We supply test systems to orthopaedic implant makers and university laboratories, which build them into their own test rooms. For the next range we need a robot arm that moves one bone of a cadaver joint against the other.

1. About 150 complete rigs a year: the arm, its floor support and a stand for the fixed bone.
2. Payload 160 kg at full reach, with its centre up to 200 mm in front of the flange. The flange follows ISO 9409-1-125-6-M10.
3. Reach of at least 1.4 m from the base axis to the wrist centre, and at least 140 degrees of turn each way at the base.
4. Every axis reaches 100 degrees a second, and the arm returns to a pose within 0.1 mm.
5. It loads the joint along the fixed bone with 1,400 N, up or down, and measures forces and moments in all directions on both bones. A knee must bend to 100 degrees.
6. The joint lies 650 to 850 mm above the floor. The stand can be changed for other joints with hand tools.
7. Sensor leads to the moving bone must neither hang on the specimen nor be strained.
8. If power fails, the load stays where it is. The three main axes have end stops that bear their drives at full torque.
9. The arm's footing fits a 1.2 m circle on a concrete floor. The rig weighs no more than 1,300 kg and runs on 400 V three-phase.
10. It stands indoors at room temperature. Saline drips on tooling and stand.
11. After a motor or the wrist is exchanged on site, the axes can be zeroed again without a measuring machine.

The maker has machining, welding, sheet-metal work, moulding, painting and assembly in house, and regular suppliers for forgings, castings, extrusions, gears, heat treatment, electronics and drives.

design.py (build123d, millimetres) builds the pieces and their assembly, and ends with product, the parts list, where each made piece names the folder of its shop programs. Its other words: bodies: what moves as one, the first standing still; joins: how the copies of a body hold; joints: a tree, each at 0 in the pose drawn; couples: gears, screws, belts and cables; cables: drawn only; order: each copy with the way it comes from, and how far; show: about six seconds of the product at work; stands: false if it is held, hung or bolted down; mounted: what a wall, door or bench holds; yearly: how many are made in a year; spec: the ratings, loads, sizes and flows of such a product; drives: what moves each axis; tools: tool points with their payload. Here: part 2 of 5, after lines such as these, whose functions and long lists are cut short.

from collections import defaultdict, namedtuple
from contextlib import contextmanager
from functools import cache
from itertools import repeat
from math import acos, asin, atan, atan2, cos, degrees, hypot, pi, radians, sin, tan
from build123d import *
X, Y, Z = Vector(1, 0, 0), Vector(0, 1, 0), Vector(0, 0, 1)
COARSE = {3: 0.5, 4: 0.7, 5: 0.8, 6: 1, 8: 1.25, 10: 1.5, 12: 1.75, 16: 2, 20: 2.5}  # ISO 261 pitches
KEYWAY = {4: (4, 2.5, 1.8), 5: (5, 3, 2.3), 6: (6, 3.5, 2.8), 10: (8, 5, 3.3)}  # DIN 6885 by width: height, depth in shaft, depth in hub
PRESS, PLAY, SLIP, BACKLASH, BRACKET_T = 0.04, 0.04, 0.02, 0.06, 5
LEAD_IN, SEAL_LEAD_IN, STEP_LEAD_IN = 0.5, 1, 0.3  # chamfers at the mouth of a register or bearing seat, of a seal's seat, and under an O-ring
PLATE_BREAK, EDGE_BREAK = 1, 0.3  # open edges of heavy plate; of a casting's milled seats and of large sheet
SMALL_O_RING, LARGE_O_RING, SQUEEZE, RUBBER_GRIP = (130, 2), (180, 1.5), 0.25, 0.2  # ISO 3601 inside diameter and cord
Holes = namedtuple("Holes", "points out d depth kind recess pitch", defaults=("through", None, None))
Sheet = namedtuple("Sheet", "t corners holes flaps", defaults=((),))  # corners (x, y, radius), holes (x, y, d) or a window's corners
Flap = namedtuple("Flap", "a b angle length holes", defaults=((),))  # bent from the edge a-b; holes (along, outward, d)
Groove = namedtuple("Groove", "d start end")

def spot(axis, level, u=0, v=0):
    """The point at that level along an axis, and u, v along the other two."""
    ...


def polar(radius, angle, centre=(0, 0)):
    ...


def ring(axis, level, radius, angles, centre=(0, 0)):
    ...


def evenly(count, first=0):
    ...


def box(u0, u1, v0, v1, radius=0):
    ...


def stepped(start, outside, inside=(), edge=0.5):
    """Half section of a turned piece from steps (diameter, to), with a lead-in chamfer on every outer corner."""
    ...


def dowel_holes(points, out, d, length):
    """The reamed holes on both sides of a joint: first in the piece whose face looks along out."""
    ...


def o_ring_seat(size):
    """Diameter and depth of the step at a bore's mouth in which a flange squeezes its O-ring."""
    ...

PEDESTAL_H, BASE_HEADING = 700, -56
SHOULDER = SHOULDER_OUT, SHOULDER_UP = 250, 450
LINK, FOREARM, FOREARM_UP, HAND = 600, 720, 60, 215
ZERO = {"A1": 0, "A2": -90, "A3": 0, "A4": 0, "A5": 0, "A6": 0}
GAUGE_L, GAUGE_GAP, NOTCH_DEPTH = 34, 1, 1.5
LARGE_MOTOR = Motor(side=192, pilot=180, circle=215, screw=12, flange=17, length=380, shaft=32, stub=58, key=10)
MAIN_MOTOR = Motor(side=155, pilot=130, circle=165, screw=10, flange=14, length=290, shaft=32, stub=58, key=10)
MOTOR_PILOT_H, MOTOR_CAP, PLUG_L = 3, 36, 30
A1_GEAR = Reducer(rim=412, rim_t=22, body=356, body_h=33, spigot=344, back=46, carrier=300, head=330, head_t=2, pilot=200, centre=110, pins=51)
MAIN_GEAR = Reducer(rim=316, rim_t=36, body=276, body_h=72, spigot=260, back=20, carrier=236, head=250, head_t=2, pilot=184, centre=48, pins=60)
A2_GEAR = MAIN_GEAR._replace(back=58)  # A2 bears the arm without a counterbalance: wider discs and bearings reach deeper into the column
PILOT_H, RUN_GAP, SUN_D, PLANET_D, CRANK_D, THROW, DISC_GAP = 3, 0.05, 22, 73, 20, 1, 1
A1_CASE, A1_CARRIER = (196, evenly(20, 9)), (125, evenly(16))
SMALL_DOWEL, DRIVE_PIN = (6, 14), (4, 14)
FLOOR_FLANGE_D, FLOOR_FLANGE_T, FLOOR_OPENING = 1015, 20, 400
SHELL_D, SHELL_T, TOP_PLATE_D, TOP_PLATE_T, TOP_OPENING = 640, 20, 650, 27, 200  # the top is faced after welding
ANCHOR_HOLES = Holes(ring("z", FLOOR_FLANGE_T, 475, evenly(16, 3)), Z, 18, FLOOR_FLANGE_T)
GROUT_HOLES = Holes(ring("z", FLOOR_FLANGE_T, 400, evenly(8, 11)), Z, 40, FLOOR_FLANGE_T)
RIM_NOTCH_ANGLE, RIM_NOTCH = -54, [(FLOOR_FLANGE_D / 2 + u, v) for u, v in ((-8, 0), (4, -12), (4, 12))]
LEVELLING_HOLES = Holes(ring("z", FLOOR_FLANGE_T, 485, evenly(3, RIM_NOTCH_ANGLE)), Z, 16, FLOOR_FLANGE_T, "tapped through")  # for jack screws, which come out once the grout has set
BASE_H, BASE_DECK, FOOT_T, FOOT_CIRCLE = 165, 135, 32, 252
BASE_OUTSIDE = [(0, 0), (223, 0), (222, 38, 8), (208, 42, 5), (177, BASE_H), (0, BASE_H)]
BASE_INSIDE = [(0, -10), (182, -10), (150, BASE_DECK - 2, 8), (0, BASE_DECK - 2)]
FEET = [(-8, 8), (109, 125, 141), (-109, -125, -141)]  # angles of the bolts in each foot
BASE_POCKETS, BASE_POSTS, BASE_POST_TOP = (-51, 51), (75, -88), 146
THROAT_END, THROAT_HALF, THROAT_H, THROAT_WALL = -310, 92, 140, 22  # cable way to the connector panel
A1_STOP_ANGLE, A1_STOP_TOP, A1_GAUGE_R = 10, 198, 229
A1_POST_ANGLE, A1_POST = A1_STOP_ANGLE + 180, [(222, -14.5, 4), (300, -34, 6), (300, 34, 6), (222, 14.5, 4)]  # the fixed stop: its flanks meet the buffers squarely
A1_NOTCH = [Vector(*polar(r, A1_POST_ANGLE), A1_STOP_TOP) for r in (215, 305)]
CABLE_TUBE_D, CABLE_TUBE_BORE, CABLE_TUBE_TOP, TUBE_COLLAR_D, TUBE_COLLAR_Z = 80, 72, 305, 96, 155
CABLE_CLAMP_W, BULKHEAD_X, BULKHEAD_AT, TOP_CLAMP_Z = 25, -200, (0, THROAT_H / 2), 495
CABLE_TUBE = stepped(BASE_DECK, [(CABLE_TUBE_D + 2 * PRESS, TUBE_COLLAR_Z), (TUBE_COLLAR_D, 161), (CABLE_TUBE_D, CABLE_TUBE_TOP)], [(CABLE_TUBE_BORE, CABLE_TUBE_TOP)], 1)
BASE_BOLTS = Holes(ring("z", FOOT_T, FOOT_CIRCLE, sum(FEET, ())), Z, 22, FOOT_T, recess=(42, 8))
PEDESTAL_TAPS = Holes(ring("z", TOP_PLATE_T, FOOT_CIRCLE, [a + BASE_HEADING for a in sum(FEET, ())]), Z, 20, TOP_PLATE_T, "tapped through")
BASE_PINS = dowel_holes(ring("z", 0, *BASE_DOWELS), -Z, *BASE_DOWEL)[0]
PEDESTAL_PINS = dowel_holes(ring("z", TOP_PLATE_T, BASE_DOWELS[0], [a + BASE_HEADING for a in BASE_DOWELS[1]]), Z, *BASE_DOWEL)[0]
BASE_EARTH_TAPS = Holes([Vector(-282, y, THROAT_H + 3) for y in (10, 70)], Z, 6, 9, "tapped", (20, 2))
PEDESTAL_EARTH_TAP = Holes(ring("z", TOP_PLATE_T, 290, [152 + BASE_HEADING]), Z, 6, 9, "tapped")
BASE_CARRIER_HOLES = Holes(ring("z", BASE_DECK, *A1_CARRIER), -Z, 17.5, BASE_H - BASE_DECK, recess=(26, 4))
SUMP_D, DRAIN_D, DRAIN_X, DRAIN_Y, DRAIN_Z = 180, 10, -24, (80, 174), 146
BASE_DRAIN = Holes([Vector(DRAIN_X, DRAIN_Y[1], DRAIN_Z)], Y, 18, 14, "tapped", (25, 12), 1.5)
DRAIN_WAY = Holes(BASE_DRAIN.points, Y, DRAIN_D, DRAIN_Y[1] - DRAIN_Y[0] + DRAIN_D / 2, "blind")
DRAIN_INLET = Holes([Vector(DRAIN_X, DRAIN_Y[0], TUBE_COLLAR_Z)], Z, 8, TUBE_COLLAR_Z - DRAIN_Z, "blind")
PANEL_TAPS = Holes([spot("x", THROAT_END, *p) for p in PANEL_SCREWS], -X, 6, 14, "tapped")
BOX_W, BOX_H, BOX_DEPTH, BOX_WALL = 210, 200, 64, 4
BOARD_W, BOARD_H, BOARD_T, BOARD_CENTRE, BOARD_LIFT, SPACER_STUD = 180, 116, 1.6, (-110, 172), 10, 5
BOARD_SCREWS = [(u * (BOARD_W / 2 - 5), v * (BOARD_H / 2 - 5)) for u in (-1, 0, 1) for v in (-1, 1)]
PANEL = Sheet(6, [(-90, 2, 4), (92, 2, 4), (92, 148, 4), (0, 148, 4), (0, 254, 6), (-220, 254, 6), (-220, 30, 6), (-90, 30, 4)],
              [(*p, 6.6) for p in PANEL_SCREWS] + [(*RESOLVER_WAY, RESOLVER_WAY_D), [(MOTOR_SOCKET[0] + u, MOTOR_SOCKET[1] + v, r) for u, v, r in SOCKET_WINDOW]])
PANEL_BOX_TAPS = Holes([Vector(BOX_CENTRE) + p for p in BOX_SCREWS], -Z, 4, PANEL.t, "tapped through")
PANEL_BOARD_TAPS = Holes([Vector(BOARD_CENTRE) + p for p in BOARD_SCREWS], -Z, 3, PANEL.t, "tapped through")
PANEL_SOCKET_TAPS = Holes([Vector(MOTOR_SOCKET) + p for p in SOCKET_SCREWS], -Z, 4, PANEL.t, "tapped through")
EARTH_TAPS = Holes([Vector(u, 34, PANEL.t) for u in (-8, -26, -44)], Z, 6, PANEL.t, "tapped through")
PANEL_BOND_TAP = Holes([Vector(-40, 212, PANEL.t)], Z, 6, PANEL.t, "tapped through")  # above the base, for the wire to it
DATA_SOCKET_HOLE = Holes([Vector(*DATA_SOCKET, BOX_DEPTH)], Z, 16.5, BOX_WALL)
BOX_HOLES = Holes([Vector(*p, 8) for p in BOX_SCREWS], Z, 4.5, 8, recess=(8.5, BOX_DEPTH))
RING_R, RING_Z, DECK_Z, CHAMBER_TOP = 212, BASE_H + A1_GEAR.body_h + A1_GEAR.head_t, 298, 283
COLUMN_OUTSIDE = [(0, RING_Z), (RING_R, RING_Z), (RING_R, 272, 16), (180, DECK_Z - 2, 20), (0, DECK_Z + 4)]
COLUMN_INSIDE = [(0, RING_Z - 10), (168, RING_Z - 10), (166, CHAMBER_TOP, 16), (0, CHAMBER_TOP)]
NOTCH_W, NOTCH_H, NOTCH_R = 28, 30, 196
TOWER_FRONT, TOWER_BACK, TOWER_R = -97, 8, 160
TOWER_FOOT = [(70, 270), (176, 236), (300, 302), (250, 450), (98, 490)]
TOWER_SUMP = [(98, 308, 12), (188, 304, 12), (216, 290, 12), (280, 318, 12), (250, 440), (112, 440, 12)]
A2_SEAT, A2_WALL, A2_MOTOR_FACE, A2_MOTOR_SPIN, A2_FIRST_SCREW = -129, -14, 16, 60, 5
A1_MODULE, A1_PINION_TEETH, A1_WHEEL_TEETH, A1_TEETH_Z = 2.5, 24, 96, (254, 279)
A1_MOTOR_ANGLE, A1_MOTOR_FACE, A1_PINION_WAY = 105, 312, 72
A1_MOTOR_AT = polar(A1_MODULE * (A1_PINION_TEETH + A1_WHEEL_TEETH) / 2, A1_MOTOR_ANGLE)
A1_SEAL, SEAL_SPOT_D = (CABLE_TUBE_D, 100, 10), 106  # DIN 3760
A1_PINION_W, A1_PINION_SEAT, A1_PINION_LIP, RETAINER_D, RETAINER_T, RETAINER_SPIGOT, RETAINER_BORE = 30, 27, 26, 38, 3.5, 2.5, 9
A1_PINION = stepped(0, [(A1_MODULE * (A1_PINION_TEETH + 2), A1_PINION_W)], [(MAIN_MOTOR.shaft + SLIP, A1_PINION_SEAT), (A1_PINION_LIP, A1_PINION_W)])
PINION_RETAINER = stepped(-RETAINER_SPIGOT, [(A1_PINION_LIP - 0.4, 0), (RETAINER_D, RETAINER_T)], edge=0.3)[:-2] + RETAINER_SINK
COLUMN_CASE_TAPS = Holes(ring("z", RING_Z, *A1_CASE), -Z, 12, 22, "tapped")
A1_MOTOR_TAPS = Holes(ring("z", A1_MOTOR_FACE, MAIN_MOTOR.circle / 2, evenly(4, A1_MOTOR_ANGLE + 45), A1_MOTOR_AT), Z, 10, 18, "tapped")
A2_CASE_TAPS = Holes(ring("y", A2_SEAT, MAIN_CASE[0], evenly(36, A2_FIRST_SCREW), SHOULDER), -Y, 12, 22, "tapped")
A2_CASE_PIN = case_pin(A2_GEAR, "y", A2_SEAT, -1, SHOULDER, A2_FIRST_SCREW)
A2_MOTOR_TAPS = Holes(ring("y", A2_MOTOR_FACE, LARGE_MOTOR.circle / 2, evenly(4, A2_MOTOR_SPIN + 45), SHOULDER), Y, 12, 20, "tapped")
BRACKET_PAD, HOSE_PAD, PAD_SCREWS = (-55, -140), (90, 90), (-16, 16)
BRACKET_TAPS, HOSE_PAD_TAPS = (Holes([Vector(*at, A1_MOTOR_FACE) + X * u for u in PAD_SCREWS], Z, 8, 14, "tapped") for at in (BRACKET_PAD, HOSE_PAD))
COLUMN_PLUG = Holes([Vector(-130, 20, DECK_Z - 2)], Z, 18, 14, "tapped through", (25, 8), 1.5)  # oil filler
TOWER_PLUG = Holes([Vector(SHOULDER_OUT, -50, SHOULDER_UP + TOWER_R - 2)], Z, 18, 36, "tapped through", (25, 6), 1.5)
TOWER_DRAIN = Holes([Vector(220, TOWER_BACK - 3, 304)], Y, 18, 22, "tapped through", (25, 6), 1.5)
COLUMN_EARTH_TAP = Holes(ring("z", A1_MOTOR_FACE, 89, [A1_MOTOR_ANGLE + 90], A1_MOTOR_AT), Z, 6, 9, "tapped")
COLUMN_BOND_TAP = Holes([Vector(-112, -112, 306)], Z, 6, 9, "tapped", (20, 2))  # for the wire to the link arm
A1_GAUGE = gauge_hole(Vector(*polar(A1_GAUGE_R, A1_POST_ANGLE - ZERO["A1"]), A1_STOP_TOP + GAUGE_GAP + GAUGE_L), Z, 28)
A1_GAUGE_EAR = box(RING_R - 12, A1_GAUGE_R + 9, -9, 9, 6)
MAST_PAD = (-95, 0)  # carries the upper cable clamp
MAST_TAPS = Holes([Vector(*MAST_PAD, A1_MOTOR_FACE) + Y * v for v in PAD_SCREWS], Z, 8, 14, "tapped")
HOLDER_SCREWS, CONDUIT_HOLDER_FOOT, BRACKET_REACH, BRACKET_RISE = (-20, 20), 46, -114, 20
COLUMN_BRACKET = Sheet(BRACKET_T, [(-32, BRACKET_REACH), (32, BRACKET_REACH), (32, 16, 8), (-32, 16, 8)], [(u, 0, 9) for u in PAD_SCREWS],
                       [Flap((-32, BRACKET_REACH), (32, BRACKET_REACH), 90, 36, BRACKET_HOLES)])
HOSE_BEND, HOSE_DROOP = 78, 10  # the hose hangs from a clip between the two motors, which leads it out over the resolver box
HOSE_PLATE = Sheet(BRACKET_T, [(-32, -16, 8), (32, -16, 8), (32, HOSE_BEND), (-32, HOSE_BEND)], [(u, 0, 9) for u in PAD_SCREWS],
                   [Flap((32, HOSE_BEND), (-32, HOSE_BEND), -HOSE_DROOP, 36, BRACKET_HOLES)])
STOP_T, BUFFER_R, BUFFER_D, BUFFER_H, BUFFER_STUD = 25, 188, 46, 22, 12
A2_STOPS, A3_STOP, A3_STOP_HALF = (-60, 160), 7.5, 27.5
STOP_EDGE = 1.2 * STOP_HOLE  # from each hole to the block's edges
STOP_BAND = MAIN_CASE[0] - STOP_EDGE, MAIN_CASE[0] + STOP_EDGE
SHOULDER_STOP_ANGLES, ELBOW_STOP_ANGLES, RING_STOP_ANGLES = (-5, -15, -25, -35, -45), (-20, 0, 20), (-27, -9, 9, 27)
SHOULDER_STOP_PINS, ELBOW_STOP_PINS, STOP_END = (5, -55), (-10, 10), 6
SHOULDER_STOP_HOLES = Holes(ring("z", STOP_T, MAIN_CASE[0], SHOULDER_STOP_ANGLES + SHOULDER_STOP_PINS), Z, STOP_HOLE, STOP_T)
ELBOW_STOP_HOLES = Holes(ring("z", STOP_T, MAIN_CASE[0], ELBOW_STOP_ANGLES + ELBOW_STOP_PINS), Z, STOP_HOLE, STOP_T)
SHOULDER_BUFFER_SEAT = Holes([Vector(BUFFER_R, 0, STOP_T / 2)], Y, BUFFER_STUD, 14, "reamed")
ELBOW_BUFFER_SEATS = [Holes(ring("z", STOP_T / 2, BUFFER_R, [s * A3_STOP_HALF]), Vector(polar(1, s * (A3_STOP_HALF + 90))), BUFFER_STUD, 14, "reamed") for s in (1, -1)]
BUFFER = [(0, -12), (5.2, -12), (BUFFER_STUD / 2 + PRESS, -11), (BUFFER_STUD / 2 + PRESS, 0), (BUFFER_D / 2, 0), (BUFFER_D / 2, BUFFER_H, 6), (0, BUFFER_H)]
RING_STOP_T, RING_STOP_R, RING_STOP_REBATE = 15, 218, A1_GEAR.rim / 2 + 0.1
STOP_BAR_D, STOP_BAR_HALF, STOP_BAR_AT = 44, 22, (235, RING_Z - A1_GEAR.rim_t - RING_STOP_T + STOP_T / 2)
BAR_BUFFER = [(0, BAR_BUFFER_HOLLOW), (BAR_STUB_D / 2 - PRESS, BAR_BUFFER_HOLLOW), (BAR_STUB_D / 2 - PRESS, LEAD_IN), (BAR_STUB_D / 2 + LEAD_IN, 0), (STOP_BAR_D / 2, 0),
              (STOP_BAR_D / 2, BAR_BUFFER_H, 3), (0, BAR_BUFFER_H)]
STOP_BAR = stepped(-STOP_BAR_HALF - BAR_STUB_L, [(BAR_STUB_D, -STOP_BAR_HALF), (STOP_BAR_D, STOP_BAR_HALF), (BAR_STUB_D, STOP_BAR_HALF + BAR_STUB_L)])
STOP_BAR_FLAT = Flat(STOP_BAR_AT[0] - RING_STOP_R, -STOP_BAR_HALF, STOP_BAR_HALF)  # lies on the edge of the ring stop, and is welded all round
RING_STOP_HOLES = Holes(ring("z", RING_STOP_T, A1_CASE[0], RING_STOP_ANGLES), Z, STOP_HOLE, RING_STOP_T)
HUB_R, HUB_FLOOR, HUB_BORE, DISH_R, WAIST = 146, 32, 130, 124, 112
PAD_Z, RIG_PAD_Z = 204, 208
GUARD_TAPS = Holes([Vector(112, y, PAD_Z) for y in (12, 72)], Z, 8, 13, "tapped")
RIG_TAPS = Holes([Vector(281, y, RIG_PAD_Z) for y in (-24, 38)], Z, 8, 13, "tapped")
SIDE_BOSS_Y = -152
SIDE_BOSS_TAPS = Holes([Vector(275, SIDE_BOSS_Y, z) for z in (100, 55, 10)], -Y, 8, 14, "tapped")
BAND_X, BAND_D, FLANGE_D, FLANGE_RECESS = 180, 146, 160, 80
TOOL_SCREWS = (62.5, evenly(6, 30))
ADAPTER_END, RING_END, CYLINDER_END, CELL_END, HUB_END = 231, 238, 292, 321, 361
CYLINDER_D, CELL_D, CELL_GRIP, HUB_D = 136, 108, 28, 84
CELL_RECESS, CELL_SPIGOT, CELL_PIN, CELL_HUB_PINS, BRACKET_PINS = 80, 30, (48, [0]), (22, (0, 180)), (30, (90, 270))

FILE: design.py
LEAD_PLUGS = {12: (15, 40), 8: (10, 28)}  # diameter and length of the plug for each
WRIST_CELL_SEAM, STAND_CELL_SEAM, CYLINDER_SEAM = Groove(CELL_D - 1, 12, 13), Groove(CELL_D - 1, 27, 28), Groove(CYLINDER_D - 1, 285, 286)
ADAPTER = stepped(HAND - 5, [(FLANGE_RECESS - PLAY, HAND), (FLANGE_D, ADAPTER_END)], [(50, ADAPTER_END)], 0.8)
ADAPTER_HOLES = Holes(ring("z", HAND + 5.5, *TOOL_SCREWS), Z, 11, 5.5, recess=(17, 10.5))
ADAPTER_PIN = Holes(ring("z", ADAPTER_END, TOOL_SCREWS[0], [0]), Z, 10, ADAPTER_END - HAND, "reamed")
RING_SCREWS, CELL_SCREWS, CELL_HUB_SCREWS = (74.5, evenly(8, 10)), (48, evenly(12, 15)), (22, evenly(4, 45))
ADAPTER_TAPS = Holes(ring("z", ADAPTER_END, *RING_SCREWS), Z, 5, 11, "tapped")
RING_GAP, CYLINDER_PINS = 0.3, (64, (60, 240))  # the ring bears on the cylinder's rim alone, and two pins carry the torque
ADAPTER_PINS, CYLINDER_PIN_HOLES = (Holes(ring("z", ADAPTER_END, *CYLINDER_PINS), way, 4, depth, "reamed") for way, depth in ((Z, 9), (-Z, 7)))
RETAINING_RING = stepped(ADAPTER_END + RING_GAP, [(FLANGE_D, RING_END)], [(141, ADAPTER_END + 3), (CYLINDER_D + 0.2, RING_END)])
RING_HOLES = Holes(ring("z", RING_END, *RING_SCREWS), Z, 5.5, RING_END - ADAPTER_END - RING_GAP)
WRIST_CYLINDER = stepped(ADAPTER_END, [(140.8, ADAPTER_END + 3), (CYLINDER_D, CYLINDER_END), (CELL_RECESS - SLIP, CYLINDER_END + PILOT_H)],
                         [(120, CYLINDER_END - 14), (50, CYLINDER_END + PILOT_H)], 0.8)
CYLINDER_TAPS = Holes(ring("z", CYLINDER_END, *CELL_SCREWS), Z, 5, 14, "tapped through")
CYLINDER_CELL_PIN = dowel_holes(ring("z", CYLINDER_END, *CELL_PIN), Z, *SMALL_DOWEL)[0]
TOOL_HUB = stepped(CELL_END, [(56, CELL_END + 1), (HUB_D, HUB_END)], [(CELL_SPIGOT, CELL_END + PILOT_H + 1), (20, HUB_END)])
HUB_CELL_PINS, HUB_PINS = dowel_holes(ring("z", CELL_END, *CELL_HUB_PINS), -Z, *SMALL_DOWEL)[0], dowel_holes(ring("z", HUB_END, *BRACKET_PINS), Z, *SMALL_DOWEL)[0]
HUB_HOLES = Holes(ring("z", CELL_END + 10, *CELL_HUB_SCREWS), Z, 6.6, 10, recess=(11, HUB_END - CELL_END - 10))
BRACKET_SCREWS = (30, (0, 60, 120, 180))
HUB_TAPS = Holes(ring("z", HUB_END, *BRACKET_SCREWS), Z, 8, 14, "tapped")
BUTTON_SEAT = Holes([Vector(-HUB_D / 2 + 1, 0, 335)], -X, 8, 8, "blind", (14, 2))
HUB_MARKER_HOLE = Holes(ring("z", 355, HUB_D / 2, [158]), Vector(polar(1, 158)), 5, 4, "blind")
ANGLE_T, ANGLE_HALF, ANGLE_TOP, POT_X = 10, 41, -82, 424
ANGLE_SECTION = [(HUB_END, ANGLE_TOP), (POT_X + ANGLE_HALF, ANGLE_TOP), (POT_X + ANGLE_HALF, ANGLE_TOP + ANGLE_T), (HUB_END + ANGLE_T, ANGLE_TOP + ANGLE_T, 8),
                 (HUB_END + ANGLE_T, ANGLE_HALF), (HUB_END, ANGLE_HALF)]
ANGLE_HOLES = Holes(ring("x", HUB_END + 4, *BRACKET_SCREWS), X, 9, 4, recess=(14, ANGLE_T - 4))
ANGLE_PINS = Holes(ring("x", HUB_END, *BRACKET_PINS), -X, SMALL_DOWEL[0], 7.4, "reamed")  # just clear of the pins, to keep a floor under the drill's point
MARKER_TAPS = Holes([Vector(x, -ANGLE_HALF, ANGLE_TOP + 5) for x in (HUB_END + 5, 395, 420)] + [Vector(HUB_END + 5, -ANGLE_HALF, z) for z in (-45, -14)], -Y, 4, 6, "tapped")
UPPER_POT, LOWER_POT, POT_WALL, POT_FLOOR = (60, 66), (50, 56), 5, 6  # diameter and height
COLLAR_W, COLLAR_H, COLLAR_SLIT, COLLAR_SCREWS = 11, 16, 2, (60, 150, 240)
UPPER_COLLAR_TURN, LOWER_COLLAR_TURN = -45, -120
KNEE, CONDYLE_R = Vector(428, 22, 36), 30  # centre of the knee on the tool
FEMUR_ROWS = [(-8, POT_X, 0, 24, 23), (6, POT_X, 4, 28, 24), (22, 426, 10, 34, 27), (38, 428, 16, 33, 25)]
TIBIA_ROWS = [(54, 0, 0, 18, 18), (66, -1, -2, 27, 22), (80, -3, -5, 35, 27), (92, -4, -7, 38, 29)]
PLATEAU_BLEND, HOLLOW_BLEND = 4, 1.5  # round the tibia's top, and round the hollows in it
FULL_FLEXION, POT_CLEARANCE = 98, 2  # the knee bends on from 22 to 120 degrees, where the upper pot dips into a notch in the tibia's back

# ---------------------------------------------------------------- hose package, in the arm's frame

HOSE_D, HOSE_BORE, RIB_PITCH, RIB_DEPTH = 72, 62, 8, 3
CONDUIT_D, CONDUIT_BORE, CONDUIT_PITCH, CONDUIT_RIB = 58, 50, 7, 2
HOLDER_W, HOLDER_FOOT, HOLDER_WALL, SLEEVE_D = 30, 60, 9, 84
HOSE_CLIP = Pos(0, HOSE_BEND, -1.5 * BRACKET_T) * Rot(-HOSE_DROOP, 0, 0) * Plane((0, BRACKET_RISE, 2.5 * BRACKET_T + HOLDER_FOOT), -Z, Y).location
MAST_BEND, MAST_RISE = -MAST_PAD[0] - HOLDER_FOOT - 2.5 * BRACKET_T, TOP_CLAMP_Z - A1_MOTOR_FACE - 2.5 * BRACKET_T
CABLE_MAST = Sheet(BRACKET_T, [(-16, -32, 8), (MAST_BEND, -32), (MAST_BEND, 32), (-16, 32, 8)], [(0, v, 9) for v in PAD_SCREWS],
                   [Flap((MAST_BEND, -32), (MAST_BEND, 32), 90, MAST_RISE + 16, [(32 + v, MAST_RISE, 6.6) for v in HOLDER_SCREWS])])
GUARD_BEND, GUARD_SIDE, GUARD_RUN = -128, 122.5, 10  # its edges run square into the bend
GUARD = Sheet(BRACKET_T, [(134, -8, 12), (134, 84, 6), (152, 104, 6), (152, GUARD_SIDE), (78, GUARD_SIDE), (78, 96, 4), (58, 96, 4), (58, 122, 4),
                          (GUARD_BEND + GUARD_RUN, 110, 100), (GUARD_BEND, 110), (GUARD_BEND, -78), (GUARD_BEND + GUARD_RUN, -78, 100), (50, -64, 4), (52, -8, 8)],
              [(p.X, p.Y, 9) for p in GUARD_TAPS.points],
              [Flap((GUARD_BEND, 110), (GUARD_BEND, -78), -42, 105), Flap((152, GUARD_SIDE), (78, GUARD_SIDE), -90, 90, [(*polar(v, -70, (36, 51.5)), 6.6) for v in HOLDER_SCREWS])])
REAR_HOLDER = Plane((114, GUARD_SIDE + 2.5 * BRACKET_T + HOLDER_FOOT, 145), -Y, spot("y", 0, *polar(1, 160))).location
RIG_TUBE_D, RIG_TUBE_WALL, RIG_BEND, RIG_X, RIG_Y, RIG_START, RIG_TOP = 25, 2.5, 50, 319, 170, 12, 550
CLAMP_L, CLAMP_W, CLAMP_H, CLAMP_SCREWS, CLAMP_PLATE_T = 54, 28, 20, (-19, 19), 10
CLAMP_SECTION = box(-CLAMP_L / 2, CLAMP_L / 2, 1, CLAMP_H)
RIG_T, RIG_CLAMP_Y, RIG_CLAMP_Z = 6, 102, 402
RIG_Z = RIG_PAD_Z + RIG_T + CLAMP_H
RIG_PLATE = Sheet(RIG_T, box(265, 357, -40, 132, 5), [(p.X, p.Y, 9) for p in RIG_TAPS.points] + [(x, y, 6.6) for x, y in ((347, -24), (347, 28), (322, 6), (279, -4))]
                  + [(RIG_X + u, RIG_CLAMP_Y, 6.6) for u in CLAMP_SCREWS])
CLAMP_HOLES = Holes([Vector(u, 0, CLAMP_H) for u in CLAMP_SCREWS], Z, 6.6, CLAMP_H - 1)
CLAMP_TAPS = CLAMP_HOLES._replace(d=6, kind="tapped through")
TRUMPET_AT, TRUMPET_TURN, TRUMPET_L = (19, 44), -27, 116
TRUMPET_PLATE_AT = Plane((RIG_X, RIG_Y + CLAMP_H + CLAMP_PLATE_T, RIG_CLAMP_Z), X, -Y).location
TRUMPET = TRUMPET_PLATE_AT * Pos(*TRUMPET_AT, -HOLDER_FOOT) * Rot(0, 0, TRUMPET_TURN) * Rot(0, 90, 0) * Rot(0, 0, 180)
TRUMPET_PLATE, END_PLATE = box(-32, 62, -24, 100, 10), box(-31, 31, -16, 74, 8)
HOSE_TAIL = [(402, 195, -150), (385, 195, -70), (329, 195, 14), (245, 195, 87)]
HOSE_ARCH = [(-48, 186, 218), (-106, 180, 278), (-126, 187, 345), (-100, 210, 410), (-31, 237, 462), (69, 255, 492), (178, 260, 497)]
HOSE_DROP = [(528, 210, 370), (636, 143, 334), (705, 94, 312), (774, 36, 288), (822, -17, 264), (849, -48, 249)]
WEAR_RINGS_AT, WEAR_RING_D, WEAR_RING_W, WEAR_RING_TURN = (42, 124, 214, 298), 100, 44, 20  # from the hose's front end
WEAR_RING_HOLE, WEAR_RING_NUT = Holes([Vector(42, 5, 0)], Y, 4.5, 5, recess=(7.5, 30)), Holes([Vector(-42, 0, 0)], -Y, 4, 10, "blind")
STAR_WAYS, STAR_BORE = [(0, 6), (0, -6)], 44  # the plugs pass the star's bore; a slit insert then grips the leads
SPRING_D, SPRING_WIRE, SPRING_COILS, SPRING_SEAT_AT, SPRING_SEAT_W = 86, 3.5, 34, 85, 44
SPRING_FREE, LATCH_ANGLE = 1300, 185
BUNDLE_R, TIE_AT, TIE_WAY = 20.5, (246, -70, 218), (-0.15, 1, 0.1)  # the harness where it crosses the arm's top
HARNESS_CLIP_AT, STRAP_AT = 26, 238  # beyond the conduit's holder on the arm; from the conduit's lower end
# The conduit leaves the arm at a slant, so that it passes over the link arm's edge when A3 folds right back
ARM_HOLDER_EDGE, ARM_HOLDER_OUT, ARM_HOLDER_Z, ARM_HOLDER_TILT = 230, 31, 160, 35
ARM_HOLDER = Plane((ARM_HOLDER_EDGE - 1.5 * BRACKET_T + CONDUIT_HOLDER_FOOT, SIDE_BOSS_Y - 2.5 * BRACKET_T - ARM_HOLDER_OUT, ARM_HOLDER_Z), -X, spot("x", 0, *polar(1, ARM_HOLDER_TILT))).location
# The harness's conduit before and after its clamp on the link arm, in that link's frame
LINK_RUN = [(20, -383, 40), (31, -387, 23), (110, -405, -51), (303, -434, -52)]
ELBOW_LOOP, ELBOW_LOOP_END = [(540, -455, -55), (605, -484, -120), (645, -470, -209), (642, -404, -252), (630, -328, -272), (642, -265, -287)], (0.42, 0.89, -0.17)
CLAMP_FLAP = [(ARM_HOLDER_EDGE, ARM_HOLDER_Z + v) for v in (26, -26)]
CLAMP_BRACKET = Sheet(BRACKET_T, [(245, -4, 8), (305, -4, 8), (305, 112, 10), (252, 152, 10), (243, ARM_HOLDER_Z + 26, 3), *CLAMP_FLAP, (245, 90, 20)], [(p.X, p.Z, 9) for p in SIDE_BOSS_TAPS.points[::2]],
                      [Flap(*CLAMP_FLAP, 90, 54, [(*polar(v, ARM_HOLDER_TILT, (26, ARM_HOLDER_OUT)), 6.6) for v in HOLDER_SCREWS])])
# On the flange: band, stub tube and end clamp
BAND_W, BAND_WALL, BAND_EAR, BAND_TURN = 13, 8, 92, 30
STUB, STUB_L, STUB_GRIP, STUB_CLAMP = Pos(188, -88, 52) * Rot(0, 0, -15), 128, 34, 104
END_AT, END_TURN, END_FRONT, STAR_T = (2, 38), 34, 38, 18
END_PLATE_AT = STUB * Pos(0, -STUB_CLAMP, CLAMP_H + CLAMP_PLATE_T) * Rot(0, 180, 0)
END_HOLDER = END_PLATE_AT * Pos(*END_AT, -HOLDER_FOOT) * Rot(0, 0, 180 - END_TURN) * Rot(0, 90, 0) * Rot(0, 0, 180)

# ---------------------------------------------------------------- specimen stand

STAND = Pos(290, -1069, 0)
GRID = 27
POST = 2 * GRID
SLOT = [(3.1, 0), (3.1, 1.6), (6, 1.6), (6, 5), (3.2, 7.6)]  # half of a 6 mm T-slot: across and deep
CORE_HOLE, VOID, FLUTES, FLUTE = 5, 16, (7.5, 11), 0.4  # fine grooves on both sides of each slot: how far out, and their depth
CAP_PEG_L, TIGHT_PEG, LOOSE_PEG = 6, CORE_HOLE + PRESS, 4.2  # of an end cap
ANCHOR_SEATS = Holes([Vector(s * GRID / 2, -GRID, 22) for s in (-1, 1)], -Y, 13, 7, "blind")  # for the connectors that pull each lower post onto its foot
ANCHOR_HEAD = Vector(0, -2, -2.6)  # the seat of the screw in such a connector
FOOT_FRONT, FOOT_BACK, JOINT_Z, BEAM_Z, TABLE_T, JOINT_T = -214, 96, 313, 539, 15, 5
TABLE_Z = BEAM_Z + GRID + TABLE_T
FOOT_L, LOWER_POST_L, UPPER_POST_L, BEAM_L = FOOT_BACK - FOOT_FRONT, JOINT_Z + GRID - POST, BEAM_Z - JOINT_Z + POST, 3 * POST
FLOOR_GUSSETS = (-3 * POST, -POST, POST)
JOINT_SCREWS = [(u * GRID, v * GRID) for u in (-2.5, -1.5, 1.5, 2.5) for v in (-0.5, 0.5)] + [(u * GRID, v * GRID) for u in (-0.5, 0.5) for v in (-1.5, 1.5)]
JOINING_PLATE = Sheet(JOINT_T, [(u * GRID, v * GRID, 2) for u, v in ((-1, -2), (1, -2), (3, -1), (3, 1), (1, 2), (-1, 2), (-3, 1), (-3, -1))],
                      [(*p, 5.5) for p in JOINT_SCREWS + [(u * GRID, v * GRID) for u in (-0.5, 0.5) for v in (-0.5, 0.5)]])
GUSSET_OUTSIDE = [(0, 0), (POST, 0), (POST, JOINT_T), (JOINT_T, POST), (0, POST)]
GUSSET_INSIDE = [(JOINT_T, JOINT_T), (POST - JOINT_T, JOINT_T), (JOINT_T, POST - JOINT_T)]
GUSSET_HOLES = [Holes([spot(axis, JOINT_T, u * GRID, v * GRID) for u in (1.5, 0.5) for v in (-0.5, 0.5)], spot(axis, 1), 5.5, JOINT_T, recess=(10.5, POST - JOINT_T)) for axis in "xy"]
TABLE_HOLES = Holes([Vector(u * GRID, v * GRID, TABLE_T - 4) for u in (-2.5, -1.5, -0.5, 0.5, 1.5, 2.5) for v in (-2.5, 2.5)]
                    + [Vector(u * GRID, GRID / 2, TABLE_T - 4) for u in (-2.5, 2.5)], Z, 5.5, TABLE_T - 4, recess=(10, 4))
TABLE_TAPS = Holes(ring("z", TABLE_T, CELL_SCREWS[0], CELL_SCREWS[1][::2]), Z, 5, TABLE_T, "tapped through")
TABLE_PIN = dowel_holes(ring("z", TABLE_T, *CELL_PIN), Z, *SMALL_DOWEL)[0]
MARKER_AT, MARKER_SIZE = (66, -28), 26
TABLE, MARKER = box(-BEAM_L / 2, BEAM_L / 2, -BEAM_L / 2, BEAM_L / 2, 2), box(-MARKER_SIZE / 2, MARKER_SIZE / 2, -MARKER_SIZE / 2, MARKER_SIZE / 2)
TABLE_MARKER_TAP = Holes([Vector(*MARKER_AT, TABLE_T)], Z, 6, TABLE_T, "tapped through")
MARKER_HOLE = Holes([Vector(0, 0, 6)], Z, 6.6, 6, recess=(11, MARKER_SIZE - 6))
MARKER_SOCKET = Holes([Vector(0, -MARKER_SIZE / 2, 16)], -Y, 10, 3.5, "blind")
LOWER_CELL_H, POT_PLATE, POT_PLATE_T, POT_PLATE_TURN = 34, box(-40, 40, -40, 40, 2), 18, 45
POT_PLATE_HOLES = Holes(ring("z", 10, CELL_HUB_SCREWS[0], evenly(4)), Z, 6.6, 10, recess=(11, POT_PLATE_T - 10))
POT_PLATE_PINS = Holes(ring("z", POT_PLATE_T, CELL_HUB_PINS[0], [a - POT_PLATE_TURN for a in CELL_HUB_PINS[1]]), Z, SMALL_DOWEL[0], POT_PLATE_T, "reamed")
POT_Z = TABLE_Z + LOWER_CELL_H + POT_PLATE_T


def pot_section(d, height):
    return stepped(0, [(d - 0.1, height)], [(0, POT_FLOOR), (d - 2 * POT_WALL, height)])


def pot_taps(d, height):
    return [Holes([Vector(s * d / 2, 0, height - 24)], X * s, 5, POT_WALL + 1, "tapped through") for s in (1, -1)]


def collar_section(d):
    return stepped(0, [(d + 2 * COLLAR_W, COLLAR_H)], [(d, COLLAR_H)])


def collar_holes(d):
    """The three fixing holes, and the clearance and tapped halves of the clamp screw across the slit."""
    r = (d + COLLAR_W) / 2
    return [Holes(ring("z", COLLAR_H - 5, r, COLLAR_SCREWS), Z, 4.5, COLLAR_H - 5, recess=(7.5, 5)),
            Holes([Vector(r, -11, COLLAR_H / 2)], -Y, 5.5, 10, recess=(9.5, 18)),
            Holes([Vector(r, COLLAR_SLIT / 2, COLLAR_H / 2)], -Y, 5, 9.5, "tapped")]


ANGLE_TAPS = Holes(ring("z", ANGLE_TOP + ANGLE_T, (UPPER_POT[0] + COLLAR_W) / 2, [a + UPPER_COLLAR_TURN for a in COLLAR_SCREWS], (POT_X, 0)), Z, 4, ANGLE_T, "tapped through")
POT_PLATE_TAPS = Holes(ring("z", POT_PLATE_T, (LOWER_POT[0] + COLLAR_W) / 2, [a + LOWER_COLLAR_TURN for a in COLLAR_SCREWS]), Z, 4, 11, "tapped")

def clamp_plate_holes(at, turn):
    """The pair for a tube clamp, and the sunk pair for a hose holder."""
    return [Holes([Vector(u, 0, CLAMP_PLATE_T) for u in CLAMP_SCREWS], Z, 6.6, CLAMP_PLATE_T),
            Holes([Vector(*polar(v, turn + 90, at), 3.5) for v in HOLDER_SCREWS], Z, 6.6, 3.5, recess=(11, CLAMP_PLATE_T - 3.5))]


TRUMPET_PLATE_HOLES, END_PLATE_HOLES = clamp_plate_holes(TRUMPET_AT, TRUMPET_TURN), clamp_plate_holes(END_AT, 180 - END_TURN)
BAND = Plane((BAND_X, 0, 0), Y, X).location * Rot(0, 0, 90 - BAND_TURN)
BAND_TAPS = Holes([Vector(u * (BAND_EAR - 7), 1, BAND_W / 2) for u in (-1, 1)], -Y, 6, 14, "tapped through")
BAND_CAP_HOLES = Holes([Vector(u * (BAND_EAR - 7), 13, BAND_W / 2) for u in (-1, 1)], Y, 6.6, 12, recess=(11, 12))
STUB_IN_BAND = Plane(BAND.inverse() * STUB)
STUB_SEAT = Holes([STUB_IN_BAND.from_local_coords((0, -STUB_GRIP, 0))], -STUB_IN_BAND.y_dir, RIG_TUBE_D, STUB_GRIP, "blind")
STUB_SCREW = Holes([STUB_IN_BAND.from_local_coords((0, -8, -RIG_TUBE_D / 2 - 12))], -STUB_IN_BAND.z_dir, 8, 14, "tapped through", (12, 9))  # it starts on a spot face
BAND_LUG, BAND_LUG_Z = box(-28, 16, 84, 122, 4), (-12, 26)

# ---------------------------------------------------------------- features


def across(axis, level):
    """The sketch plane at that level along an axis."""
    return {"x": Plane.YZ.offset(level), "y": Plane.XZ.offset(-level), "z": Plane.XY.offset(level)}[axis]


def outline(corners, plane=Plane.XY):
    """A sketch through corners (u, v) or (u, v, radius)."""
    with BuildSketch(plane) as sketch:
        Polygon(*[c[:2] for c in corners], align=None)
        for u, v, radius in (c for c in corners if len(c) > 2 and c[2]):
            fillet(sketch.vertices().sort_by_distance((u, v, 0))[0], radius)
    return sketch.sketch


def disc(radius, plane=Plane.XY, centre=(0, 0)):
    with BuildSketch(plane) as sketch:
        with Locations(centre):
            Circle(radius)
    return sketch.sketch


def sector(r0, r1, a0, a1):
    """A sketch of the ring r0 to r1 between two angles."""
    with BuildSketch() as sketch:
        with BuildLine():
            for r in (r0, r1):
                CenterArc((0, 0), r, a0, a1 - a0)
            for a in (a0, a1):
                Line(polar(r0, a), polar(r1, a))
        make_face()
    return sketch.sketch


def turned_by(corners, angle):
    return [(*polar(hypot(u, v), degrees(atan2(v, u)) + angle), *rest) for u, v, *rest in corners]


def prism(corners, axis, start, end, draft=0, mode=Mode.ADD):
    """Extrudes an outline along an axis; with draft it narrows toward the end."""
    face, way = outline(corners, across(axis, start)).face(), spot(axis, end - start).normalized()
    extrude(face if face.normal_at().dot(way) > 0 else -face, abs(end - start), taper=draft, mode=mode)


def lathe(corners, axis="z", centre=(0, 0), mode=Mode.ADD):
    """Revolves a half section (radius, level) about an axis."""
    origin, way, side = spot(axis, 0, *centre), spot(axis, 1), spot(axis, 0, *polar(1, 253))
    revolve(outline(corners, Plane(origin, side, side.cross(way))), Axis(origin, way), mode=mode)


def rod(d, start, end, axis="z", centre=(0, 0), mode=Mode.ADD):
    extrude(disc(d / 2, across(axis, start), centre), abs(end - start), spot(axis, end - start).normalized(), mode=mode)


def bore(d, start, end, axis="z", centre=(0, 0)):
    rod(d, start, end, axis, centre, Mode.SUBTRACT)


def lead_in(d, mouth, way, axis="z", centre=(0, 0), size=LEAD_IN):
    lathe([(0, mouth), (d / 2 + size, mouth), (d / 2, mouth + way * size), (0, mouth + way * size)], axis, centre, Mode.SUBTRACT)


def register(d, mouth, floor, axis="z", centre=(0, 0), lead=LEAD_IN):
    """A bore that takes a pilot, a bearing or a seal, with a lead-in chamfer at its mouth."""
    bore(d, mouth, floor, axis, centre)
    lead_in(d, mouth, 1 if floor > mouth else -1, axis, centre, lead)


def o_ring_step(size, face, way, axis, centre=(0, 0)):
    d, depth = o_ring_seat(size)
    bore(d, face, face + way * depth, axis, centre)
    lead_in(size[0], face + way * depth, way, axis, centre, STEP_LEAD_IN)


def line_or_arc(edge):
    """The end of a loft gives its lines and arcs as splines."""
    if edge.geom_type != GeomType.BSPLINE:
        return edge
    a, middle, b = (edge @ t for t in (0, 0.5, 1))
    return Edge.make_line(a, b) if (middle - (a + b) / 2).length < 0.01 else Edge.make_three_point_arc(a, middle, b)


def break_seat(rim, way, depth=1):
    """Takes off what a chamfer mill sweeps as it runs round the rim of a seat."""
    foot = Pos(-way * depth) * Face(Wire([line_or_arc(edge) for edge in rim.edges()]).offset_2d(depth - EDGE_BREAK, Kind.INTERSECTION))
    with BuildPart() as swept:
        extrude(Pos(-way * depth) * foot, 2 * depth, way)
        square = swept.part
        chamfer(swept.faces().sort_by(Axis((0, 0, 0), way))[-1].edges(), depth)
    add(square - swept.part, mode=Mode.SUBTRACT)


def break_edges(piece, rims, size):
    """Chamfers a piece along these outlines."""
    middles = [edge.center(CenterOf.MASS) for rim in rims for edge in rim.edges()]
    chamfer([edge for edge in piece.edges() if edge.center(CenterOf.MASS) in middles], size)


def neck_down(*grooves):
    for groove in grooves:
        lathe(box(groove.d / 2, groove.d, groove.start, groove.end), mode=Mode.SUBTRACT)


def v_notch(start, end):
    """A zeroing notch of 90 degrees between two points of a level face."""
    extrude(outline([polar(NOTCH_DEPTH, a) for a in evenly(4)], Plane(start, Z, end - start)), (end - start).length, (end - start).normalized(), mode=Mode.SUBTRACT)


def bosses(holes, d, height):
    """A drafted cast boss under each hole."""
    with Locations([Plane(p, z_dir=holes.out) for p in holes.points]):
        Cone(d / 2 + height / 15, d / 2, height, align=(Align.CENTER, Align.CENTER, Align.MAX))


def earth_bosses(taps):
    """Each boss is narrower than its spot face, so that the lug lies clear on bare metal."""
    bosses(taps._replace(points=[p + taps.out * taps.recess[1] for p in taps.points]), 16, 14)


def hole_cutter(holes):
    r, pitch = holes.d / 2, holes.pitch or COARSE.get(holes.d)
    section = [(0, holes.recess[1]), (holes.recess[0] / 2, holes.recess[1]), (holes.recess[0] / 2, 0)] if holes.recess else [(0, 0)]
    section += [(r, 0), (r, -holes.depth)]
    if holes.kind == "tapped":
        section += [(r - pitch / 2, -holes.depth), (r - pitch / 2, -holes.depth - 2 * pitch)]
    with BuildPart() as cutter:
        lathe(section + [(0, section[-1][1])])
    return cutter.part


def drill(*patterns):
    for holes in patterns:
        cutter = hole_cutter(holes)
        with Locations([Plane(p, z_dir=holes.out) for p in holes.points]):
            add(cutter, mode=Mode.SUBTRACT)


def six_corners(flats):
    return [polar(flats / 2 / cos(pi / 6), a) for a in evenly(6)]


def hexagon(flats, start, end, mode=Mode.ADD):
    prism(six_corners(flats), "z", start, end, mode=mode)


def diamond(d, start, end, centre=(0, 0), turn=0):
    """Relieves a round pin to two lands, a third of its diameter wide; it then has room along x, turned by that angle."""
    kept = [(0.4 * d, 0), (d / 6, 0.48 * d), (d / 6, 0.6 * d), (-d / 6, 0.6 * d), (-d / 6, 0.48 * d)]
    plane = Plane((*centre, start), polar(1, turn), Z)
    extrude(disc(d, plane) - outline(kept + turned_by(kept, 180), plane), end - start, Z, mode=Mode.SUBTRACT)


def tooth_outline(module, count, level=0):
    """A sketch of involute teeth, 20 degrees, with a tooth on +x."""
    pitch_r = module * count / 2
    base, root, tip = pitch_r * cos(radians(20)), pitch_r - 1.25 * module, pitch_r + module
    involute = lambda r: tan(acos(base / max(r, base))) - acos(base / max(r, base))
    flank = lambda r, angle, side: polar(r, angle + side * degrees((pi * module / 2 - BACKLASH) / 2 / pitch_r + involute(pitch_r) - involute(r)))
    with BuildSketch(Plane.XY.offset(level)) as sketch:
        edges = []
        for a in evenly(count):
            for side in (-1, 1):
                edges.append(Edge.make_three_point_arc(*(flank(r, a, side) for r in (max(base, root), pitch_r, tip))))
                if base > root:
                    edges.append(Edge.make_line(flank(root, a, side), flank(base, a, side)))
            edges += [Edge.make_line(flank(tip, a, -1), flank(tip, a, 1)), Edge.make_line(flank(root, a, 1), flank(root, a + 360 / count, -1))]
        make_face(edges)
    return sketch.sketch


def cut_teeth(module, count, start, end):
    gaps = disc(module * (count / 2 + 2), Plane.XY.offset(start)) - tooth_outline(module, count, start)
    extrude(gaps, end - start, Z, mode=Mode.SUBTRACT)


def key_outline(seat):
    with BuildSketch(Plane.YZ.offset(seat.shaft / 2 - KEYWAY[seat.width][1])) as sketch:
        with Locations((0, seat.z)):
            SlotOverall(seat.length, seat.width, rotation=90)
    return sketch.sketch


def keyseat(seat, mode=Mode.SUBTRACT):
    extrude(key_outline(seat), KEYWAY[seat.width][0], X, mode=mode)


def keyway(shaft, width, start, end):
    prism(box(0, shaft / 2 + KEYWAY[width][2], -width / 2, width / 2), "z", start, end, mode=Mode.SUBTRACT)


def mill_flat(flat):
    prism(box(flat.x, flat.x + 5, -20, 20), "z", flat.start, flat.end, mode=Mode.SUBTRACT)


def bend_radius(sheet):
    return 1.5 * sheet.t


def blank(corners, holes, plane=Plane.XY):
    with BuildSketch(plane) as sketch:
        add(outline(corners))
        for hole in holes:
            add(outline(hole) if isinstance(hole, list) else disc(hole[2] / 2, centre=hole[:2]), mode=Mode.SUBTRACT)
    return sketch.sketch


def sheet_metal(sheet):
    """The flat base, then a bend and a leg for each flap."""
    extrude(blank(sheet.corners, sheet.holes), sheet.t, Z)
    for flap in sheet.flaps:
        a, b = Vector(flap.a), Vector(flap.b)
        edge, width = Plane(b, a - b, Z), (a - b).length
        hinge = Axis(b + Z * (sheet.t + bend_radius(sheet) if flap.angle > 0 else -bend_radius(sheet)), (a - b) * flap.angle)
        revolve(outline(box(0, width, 0, sheet.t), Plane(b, a - b, -edge.y_dir)), hinge, abs(flap.angle))
        leg = blank([(0, 0), (width, 0), (width, flap.length, 8), (0, flap.length, 8)], flap.holes, edge)
        extrude(leg.rotate(hinge, abs(flap.angle)), sheet.t, Z.rotate(Axis((0, 0, 0), hinge.direction), abs(flap.angle)))


def brush_edges(piece, sheet):
    """Breaks both sides of every cut through the sheet."""
    through = lambda edge: abs(edge.length - sheet.t) < 0.001
    cuts = piece.faces().filter_by(lambda face: any(map(through, face.edges())))
    chamfer([edge for edge in cuts.edges() if not through(edge)], EDGE_BREAK)


def turned_piece(section, *holes):
    with BuildPart() as piece:
        lathe(section)
        drill(*holes)
    return piece.part


def sheet_piece(sheet):
    with BuildPart() as piece:
        sheet_metal(sheet)
    return piece.part


def plate_piece(corners, thickness, *holes):
    with BuildPart() as piece:
        prism(corners, "z", 0, thickness)
        drill(*holes)
    return piece.part


# ---------------------------------------------------------------- pedestal and base


@cache
def floor_flange_blank():
    with BuildPart() as plate:
        rod(FLOOR_FLANGE_D, 0, FLOOR_FLANGE_T)
        bore(FLOOR_OPENING, 0, FLOOR_FLANGE_T)
        prism(turned_by(RIM_NOTCH, RIM_NOTCH_ANGLE), "z", 0, FLOOR_FLANGE_T, mode=Mode.SUBTRACT)
        drill(ANCHOR_HOLES, GROUT_HOLES)
    return plate.part


def floor_flange_rims(way):
    """The outline, the opening and the grout holes, on the face that looks that way."""
    return [wire for wire in floor_flange_blank().faces().sort_by(Axis((0, 0, 0), way))[-1].wires() if wire.length > pi * (ANCHOR_HOLES.d + 1)]


def make_floor_flange():
    with BuildPart() as flange:
        add(floor_flange_blank())
        break_edges(flange, floor_flange_rims(Z) + floor_flange_rims(-Z), PLATE_BREAK)
        drill(LEVELLING_HOLES)
    return flange.part


def make_pedestal_shell():
    with BuildPart() as shell:
        rod(SHELL_D, FLOOR_FLANGE_T, PEDESTAL_H - TOP_PLATE_T)
        bore(SHELL_D - 2 * SHELL_T, 0, PEDESTAL_H)
    return shell.part


def make_pedestal_top():
    with BuildPart() as top:
        rod(TOP_PLATE_D, 0, TOP_PLATE_T)
        chamfer(top.edges().filter_by(GeomType.CIRCLE), PLATE_BREAK)
        bore(TOP_OPENING, 0, TOP_PLATE_T)
        drill(PEDESTAL_TAPS, PEDESTAL_PINS, PEDESTAL_EARTH_TAP)
    return top.part


@cache
def base_skin():
    with BuildPart() as skin:
        lathe(BASE_OUTSIDE)
        for angle in BASE_POCKETS:
            prism(turned_by(box(176, 260, -62, 62, 12), angle), "z", BASE_H, 48, 2, Mode.SUBTRACT)
        for angles in FEET:
            half = FOOT_CIRCLE * sin(radians(abs(angles[0] - angles[-1]) / 2)) + 30
            prism(turned_by(box(170, FOOT_CIRCLE + 30, -half, half, 22), sum(angles) / len(angles)), "z", 0, FOOT_T + 2, 2)
        for angle in BASE_POSTS:
            prism(turned_by(box(165, 214, -17, 17, 8), angle), "z", 30, BASE_POST_TOP, 2)
        prism(box(THROAT_END - 10, -150, -THROAT_HALF - 4, THROAT_HALF + 4), "z", 0, THROAT_H, 1.5)
        prism(box(THROAT_END - 20, THROAT_END, -120, 120), "z", 0, THROAT_H, mode=Mode.SUBTRACT)
        prism(turned_by(A1_POST, A1_POST_ANGLE), "z", THROAT_H - 5, A1_STOP_TOP, 2)
        earth_bosses(BASE_EARTH_TAPS)
    return skin.part


@cache
def base_room():
    with BuildPart() as room:
        lathe(BASE_INSIDE)
        prism(box(THROAT_WALL - THROAT_HALF, THROAT_HALF - THROAT_WALL, THROAT_WALL, THROAT_H - THROAT_WALL, 12), "x", -100, THROAT_END - 20)
        prism(box(-THROAT_HALF, THROAT_HALF, THROAT_WALL, THROAT_H - THROAT_WALL), "x", BULKHEAD_X, BULKHEAD_X + CABLE_CLAMP_W, mode=Mode.SUBTRACT)
        rod(CABLE_TUBE_BORE - 4, BULKHEAD_X, BULKHEAD_X + CABLE_CLAMP_W, "x", BULKHEAD_AT)
    return room.part


def make_base():
    with BuildPart() as base:
        add(base_skin())
        add(base_room(), mode=Mode.SUBTRACT)
        register(A1_GEAR.pilot, BASE_H, BASE_H - PILOT_H - 1)
        bore(SUMP_D, TUBE_COLLAR_Z, BASE_H)
        register(CABLE_TUBE_D, TUBE_COLLAR_Z, BASE_DECK - 5)
        bore(CABLE_TUBE_BORE, BULKHEAD_X, BULKHEAD_X + CABLE_CLAMP_W, "x", BULKHEAD_AT)
        v_notch(*A1_NOTCH)
        drill(BASE_BOLTS, BASE_CARRIER_HOLES, BASE_DRAIN, DRAIN_WAY, DRAIN_INLET, PANEL_TAPS, BASE_PINS, BASE_EARTH_TAPS)
    return base.part


def make_cable_tube():
    return turned_piece(CABLE_TUBE)


def make_connector_panel():
    with BuildPart() as plate:
        sheet_metal(PANEL)
        brush_edges(plate, PANEL)
        drill(PANEL_BOX_TAPS, PANEL_BOARD_TAPS, PANEL_SOCKET_TAPS, EARTH_TAPS, PANEL_BOND_TAP)
    return plate.part


@cache
def resolver_box_shell():
    u, v, post = BOX_W / 2 - BOX_WALL, BOX_H / 2 - BOX_WALL, 20
    with BuildPart() as shell:
        prism(box(-BOX_W / 2, BOX_W / 2, -BOX_H / 2, BOX_H / 2, 9), "z", 0, BOX_DEPTH, 1.5)
        room = [(u, v - post, 6), (u - post, v, 6), (post - u, v, 6), (-u, v - post, 6)]
        prism(room + turned_by(room, 180), "z", 0, BOX_DEPTH - BOX_WALL, 1.5, Mode.SUBTRACT)
    return shell.part


def make_resolver_box():
    with BuildPart() as cover:
        add(resolver_box_shell())
        drill(BOX_HOLES, DATA_SOCKET_HOLE)
    return cover.part


def make_resolver_board():
    return sheet_piece(Sheet(BOARD_T, box(-BOARD_W / 2, BOARD_W / 2, -BOARD_H / 2, BOARD_H / 2), [(*p, 3.2) for p in BOARD_SCREWS]))


# ---------------------------------------------------------------- column and link arm


@cache
def column_skin():
    with BuildPart() as skin:
        lathe([(0, A2_SEAT), (MAIN_GEAR.rim / 2 - 1, A2_SEAT), (MAIN_GEAR.rim / 2, TOWER_FRONT), (TOWER_R + 2, TOWER_FRONT, 3), (TOWER_R + 4, 0),
               (TOWER_R - 4, TOWER_BACK, 6), (126, TOWER_BACK + 2, 4), (124, A2_MOTOR_FACE), (0, A2_MOTOR_FACE)], "y", SHOULDER)
        for y in (TOWER_FRONT + 4, TOWER_BACK - 2):
            prism(TOWER_FOOT, "y", 0, y, 1.5)
        lathe(COLUMN_OUTSIDE)
        lathe([(0, 250), (70, 250), (101, 284, 10), (101, A1_MOTOR_FACE, 3), (0, A1_MOTOR_FACE)], "z", A1_MOTOR_AT)
        prism([(-130, 290), (120, 290), (120, 440)], "y", -62, -84, 2)  # rib behind the tower
        for x, y in (BRACKET_PAD, HOSE_PAD):
            prism(box(x - 32, x + 32, y - 16, y + 16, 10), "z", 290, A1_MOTOR_FACE, 3)
        prism(box(MAST_PAD[0] - 16, MAST_PAD[0] + 16, -32, 32, 10), "z", 290, A1_MOTOR_FACE, 3)
        prism(turned_by(A1_GAUGE_EAR, A1_POST_ANGLE - ZERO["A1"]), "z", A1_GAUGE.points[0].Z - A1_GAUGE.depth, A1_GAUGE.points[0].Z + 2)
        earth_bosses(COLUMN_BOND_TAP)
    return skin.part


@cache
def column_rooms():
    """The gear chambers of A1 and A2."""
    with BuildPart() as lower:
        lathe(COLUMN_INSIDE)
    with BuildPart() as upper:
        lathe([(0, A2_SEAT - 10), (MAIN_GEAR.spigot / 2 - 3, A2_SEAT - 10), (124, A2_WALL, 12), (60, A2_WALL), (60, A2_MOTOR_FACE + 10), (0, A2_MOTOR_FACE + 10)], "y", SHOULDER)
        prism(TOWER_SUMP, "y", A2_WALL - 2, TOWER_FRONT + 24)
    return lower.part, upper.part


@cache
def column_notches():
    with BuildPart() as notches:
        with BuildSketch(Plane.XY.offset(RING_Z - 10)):
            with PolarLocations(NOTCH_R + 15, len(A1_CASE[1])):
                RectangleRounded(30, NOTCH_W, 5)
        extrude(amount=NOTCH_H + 10)
    return notches.part


def make_column():
    with BuildPart() as column:
        add(column_skin())
        add([*column_rooms(), column_notches()], mode=Mode.SUBTRACT)
        register(A1_GEAR.spigot, RING_Z, RING_Z + A1_GEAR.back + 2)
        bore(CABLE_TUBE_D + 6, CHAMBER_TOP - 1, DECK_Z + 6)
        bore(SEAL_SPOT_D, DECK_Z + SEAL_LEAD_IN, A1_MOTOR_FACE)
        register(A1_SEAL[1], DECK_Z + SEAL_LEAD_IN, DECK_Z - A1_SEAL[2], lead=SEAL_LEAD_IN)
        bore(MAIN_MOTOR.pilot, A1_MOTOR_FACE - MOTOR_PILOT_H - 1, A1_MOTOR_FACE, "z", A1_MOTOR_AT)
        bore(A1_PINION_WAY, A1_TEETH_Z[0] - 6, A1_MOTOR_FACE, "z", A1_MOTOR_AT)
        register(A2_GEAR.spigot, A2_SEAT, A2_SEAT + A2_GEAR.back + 2, "y", SHOULDER)
        bore(LARGE_MOTOR.pilot, A2_MOTOR_FACE - MOTOR_PILOT_H - 1, A2_MOTOR_FACE, "y", SHOULDER)
        o_ring_step(SMALL_O_RING, A1_MOTOR_FACE, -1, "z", A1_MOTOR_AT)
        o_ring_step(LARGE_O_RING, A2_MOTOR_FACE, -1, "y", SHOULDER)
        drill(TOWER_DRAIN, COLUMN_EARTH_TAP, COLUMN_BOND_TAP, HOSE_PAD_TAPS, MAST_TAPS, A2_CASE_PIN)
        drill(COLUMN_CASE_TAPS, A1_MOTOR_TAPS, A2_CASE_TAPS, A2_MOTOR_TAPS, BRACKET_TAPS, COLUMN_PLUG, TOWER_PLUG, A1_GAUGE)
    return column.part


def make_a1_pinion():
    with BuildPart() as pinion:
        lathe(A1_PINION)
        cut_teeth(A1_MODULE, A1_PINION_TEETH, 0, A1_PINION_W)
        keyway(MAIN_MOTOR.shaft, MAIN_MOTOR.key, 0, A1_PINION_W)
    return pinion.part


def make_pinion_retainer():
    return turned_piece(PINION_RETAINER)


def make_hose_plate():
    return sheet_piece(HOSE_PLATE)


def make_cable_mast():
    return sheet_piece(CABLE_MAST)


def make_column_bracket():
    return sheet_piece(COLUMN_BRACKET)


@cache
def ring_stop_outline():
    with BuildSketch() as sketch:
        add(sector(A1_CASE[0] - STOP_EDGE, RING_STOP_R - 4, RING_STOP_ANGLES[0] - STOP_END, RING_STOP_ANGLES[-1] + STOP_END))
        add(outline(turned_by(box(205, RING_STOP_R, 1 - STOP_BAR_HALF, STOP_BAR_HALF - 1), A1_STOP_ANGLE)))
    return sketch.sketch


def make_ring_stop():
    with BuildPart() as stop:
        extrude(ring_stop_outline(), STOP_T, Z)
        bore(2 * RING_STOP_REBATE, RING_STOP_T, STOP_T)
        drill(RING_STOP_HOLES)
    return stop.part


def make_stop_bar():
    with BuildPart() as bar:
        lathe(STOP_BAR)
        mill_flat(STOP_BAR_FLAT)
    return bar.part


@cache
def make_bar_buffer():
    return turned_piece(BAR_BUFFER)


@cache
def shoulder_stop_outline():
    with BuildSketch() as sketch:
        add(sector(*STOP_BAND, SHOULDER_STOP_PINS[1] - STOP_END, SHOULDER_STOP_PINS[0] + STOP_END))
        add(outline([(150, 0), polar(156, -26), (210, -26, 10), (212, 0, 3)]))
    return sketch.sketch


@cache
def make_shoulder_stop():
    with BuildPart() as stop:
        extrude(shoulder_stop_outline(), STOP_T, Z)
        drill(SHOULDER_STOP_HOLES, SHOULDER_BUFFER_SEAT)
    return stop.part


@cache
def elbow_stop_outline():
    with BuildSketch() as sketch:
        add(sector(STOP_BAND[0], 212, -A3_STOP_HALF, A3_STOP_HALF))
        with Locations((290, 0)):
            Circle(115, mode=Mode.SUBTRACT)
    return sketch.sketch

def make_elbow_stop():
    with BuildPart() as stop:
        extrude(elbow_stop_outline(), STOP_T, Z)
        drill(ELBOW_STOP_HOLES, *ELBOW_BUFFER_SEATS)
    return stop.part


@cache
def make_buffer():
    return turned_piece(BUFFER)


def link_plan(y, inset):
    """The link arm seen along its axes: two hubs and a hollow-sided waist that runs into them."""
    flank = ((LINK / 2) ** 2 + WAIST**2 - HUB_R**2) / (2 * (HUB_R - WAIST))
    r, lean = HUB_R - inset, degrees(asin(LINK / 2 / (flank + HUB_R)))
    u, v = polar(r, 90 - lean)
    with BuildSketch(across("y", y)) as sketch:
        with BuildLine():
            ThreePointArc((u, v), (-r, 0), (u, -v))
            ThreePointArc((u, -v), (LINK / 2, inset - WAIST), (LINK - u, -v))
            ThreePointArc((LINK - u, -v), (LINK + r, 0), (LINK - u, v))
            ThreePointArc((LINK - u, v), (LINK / 2, WAIST - inset), (u, v))
        make_face()
    return sketch.sketch
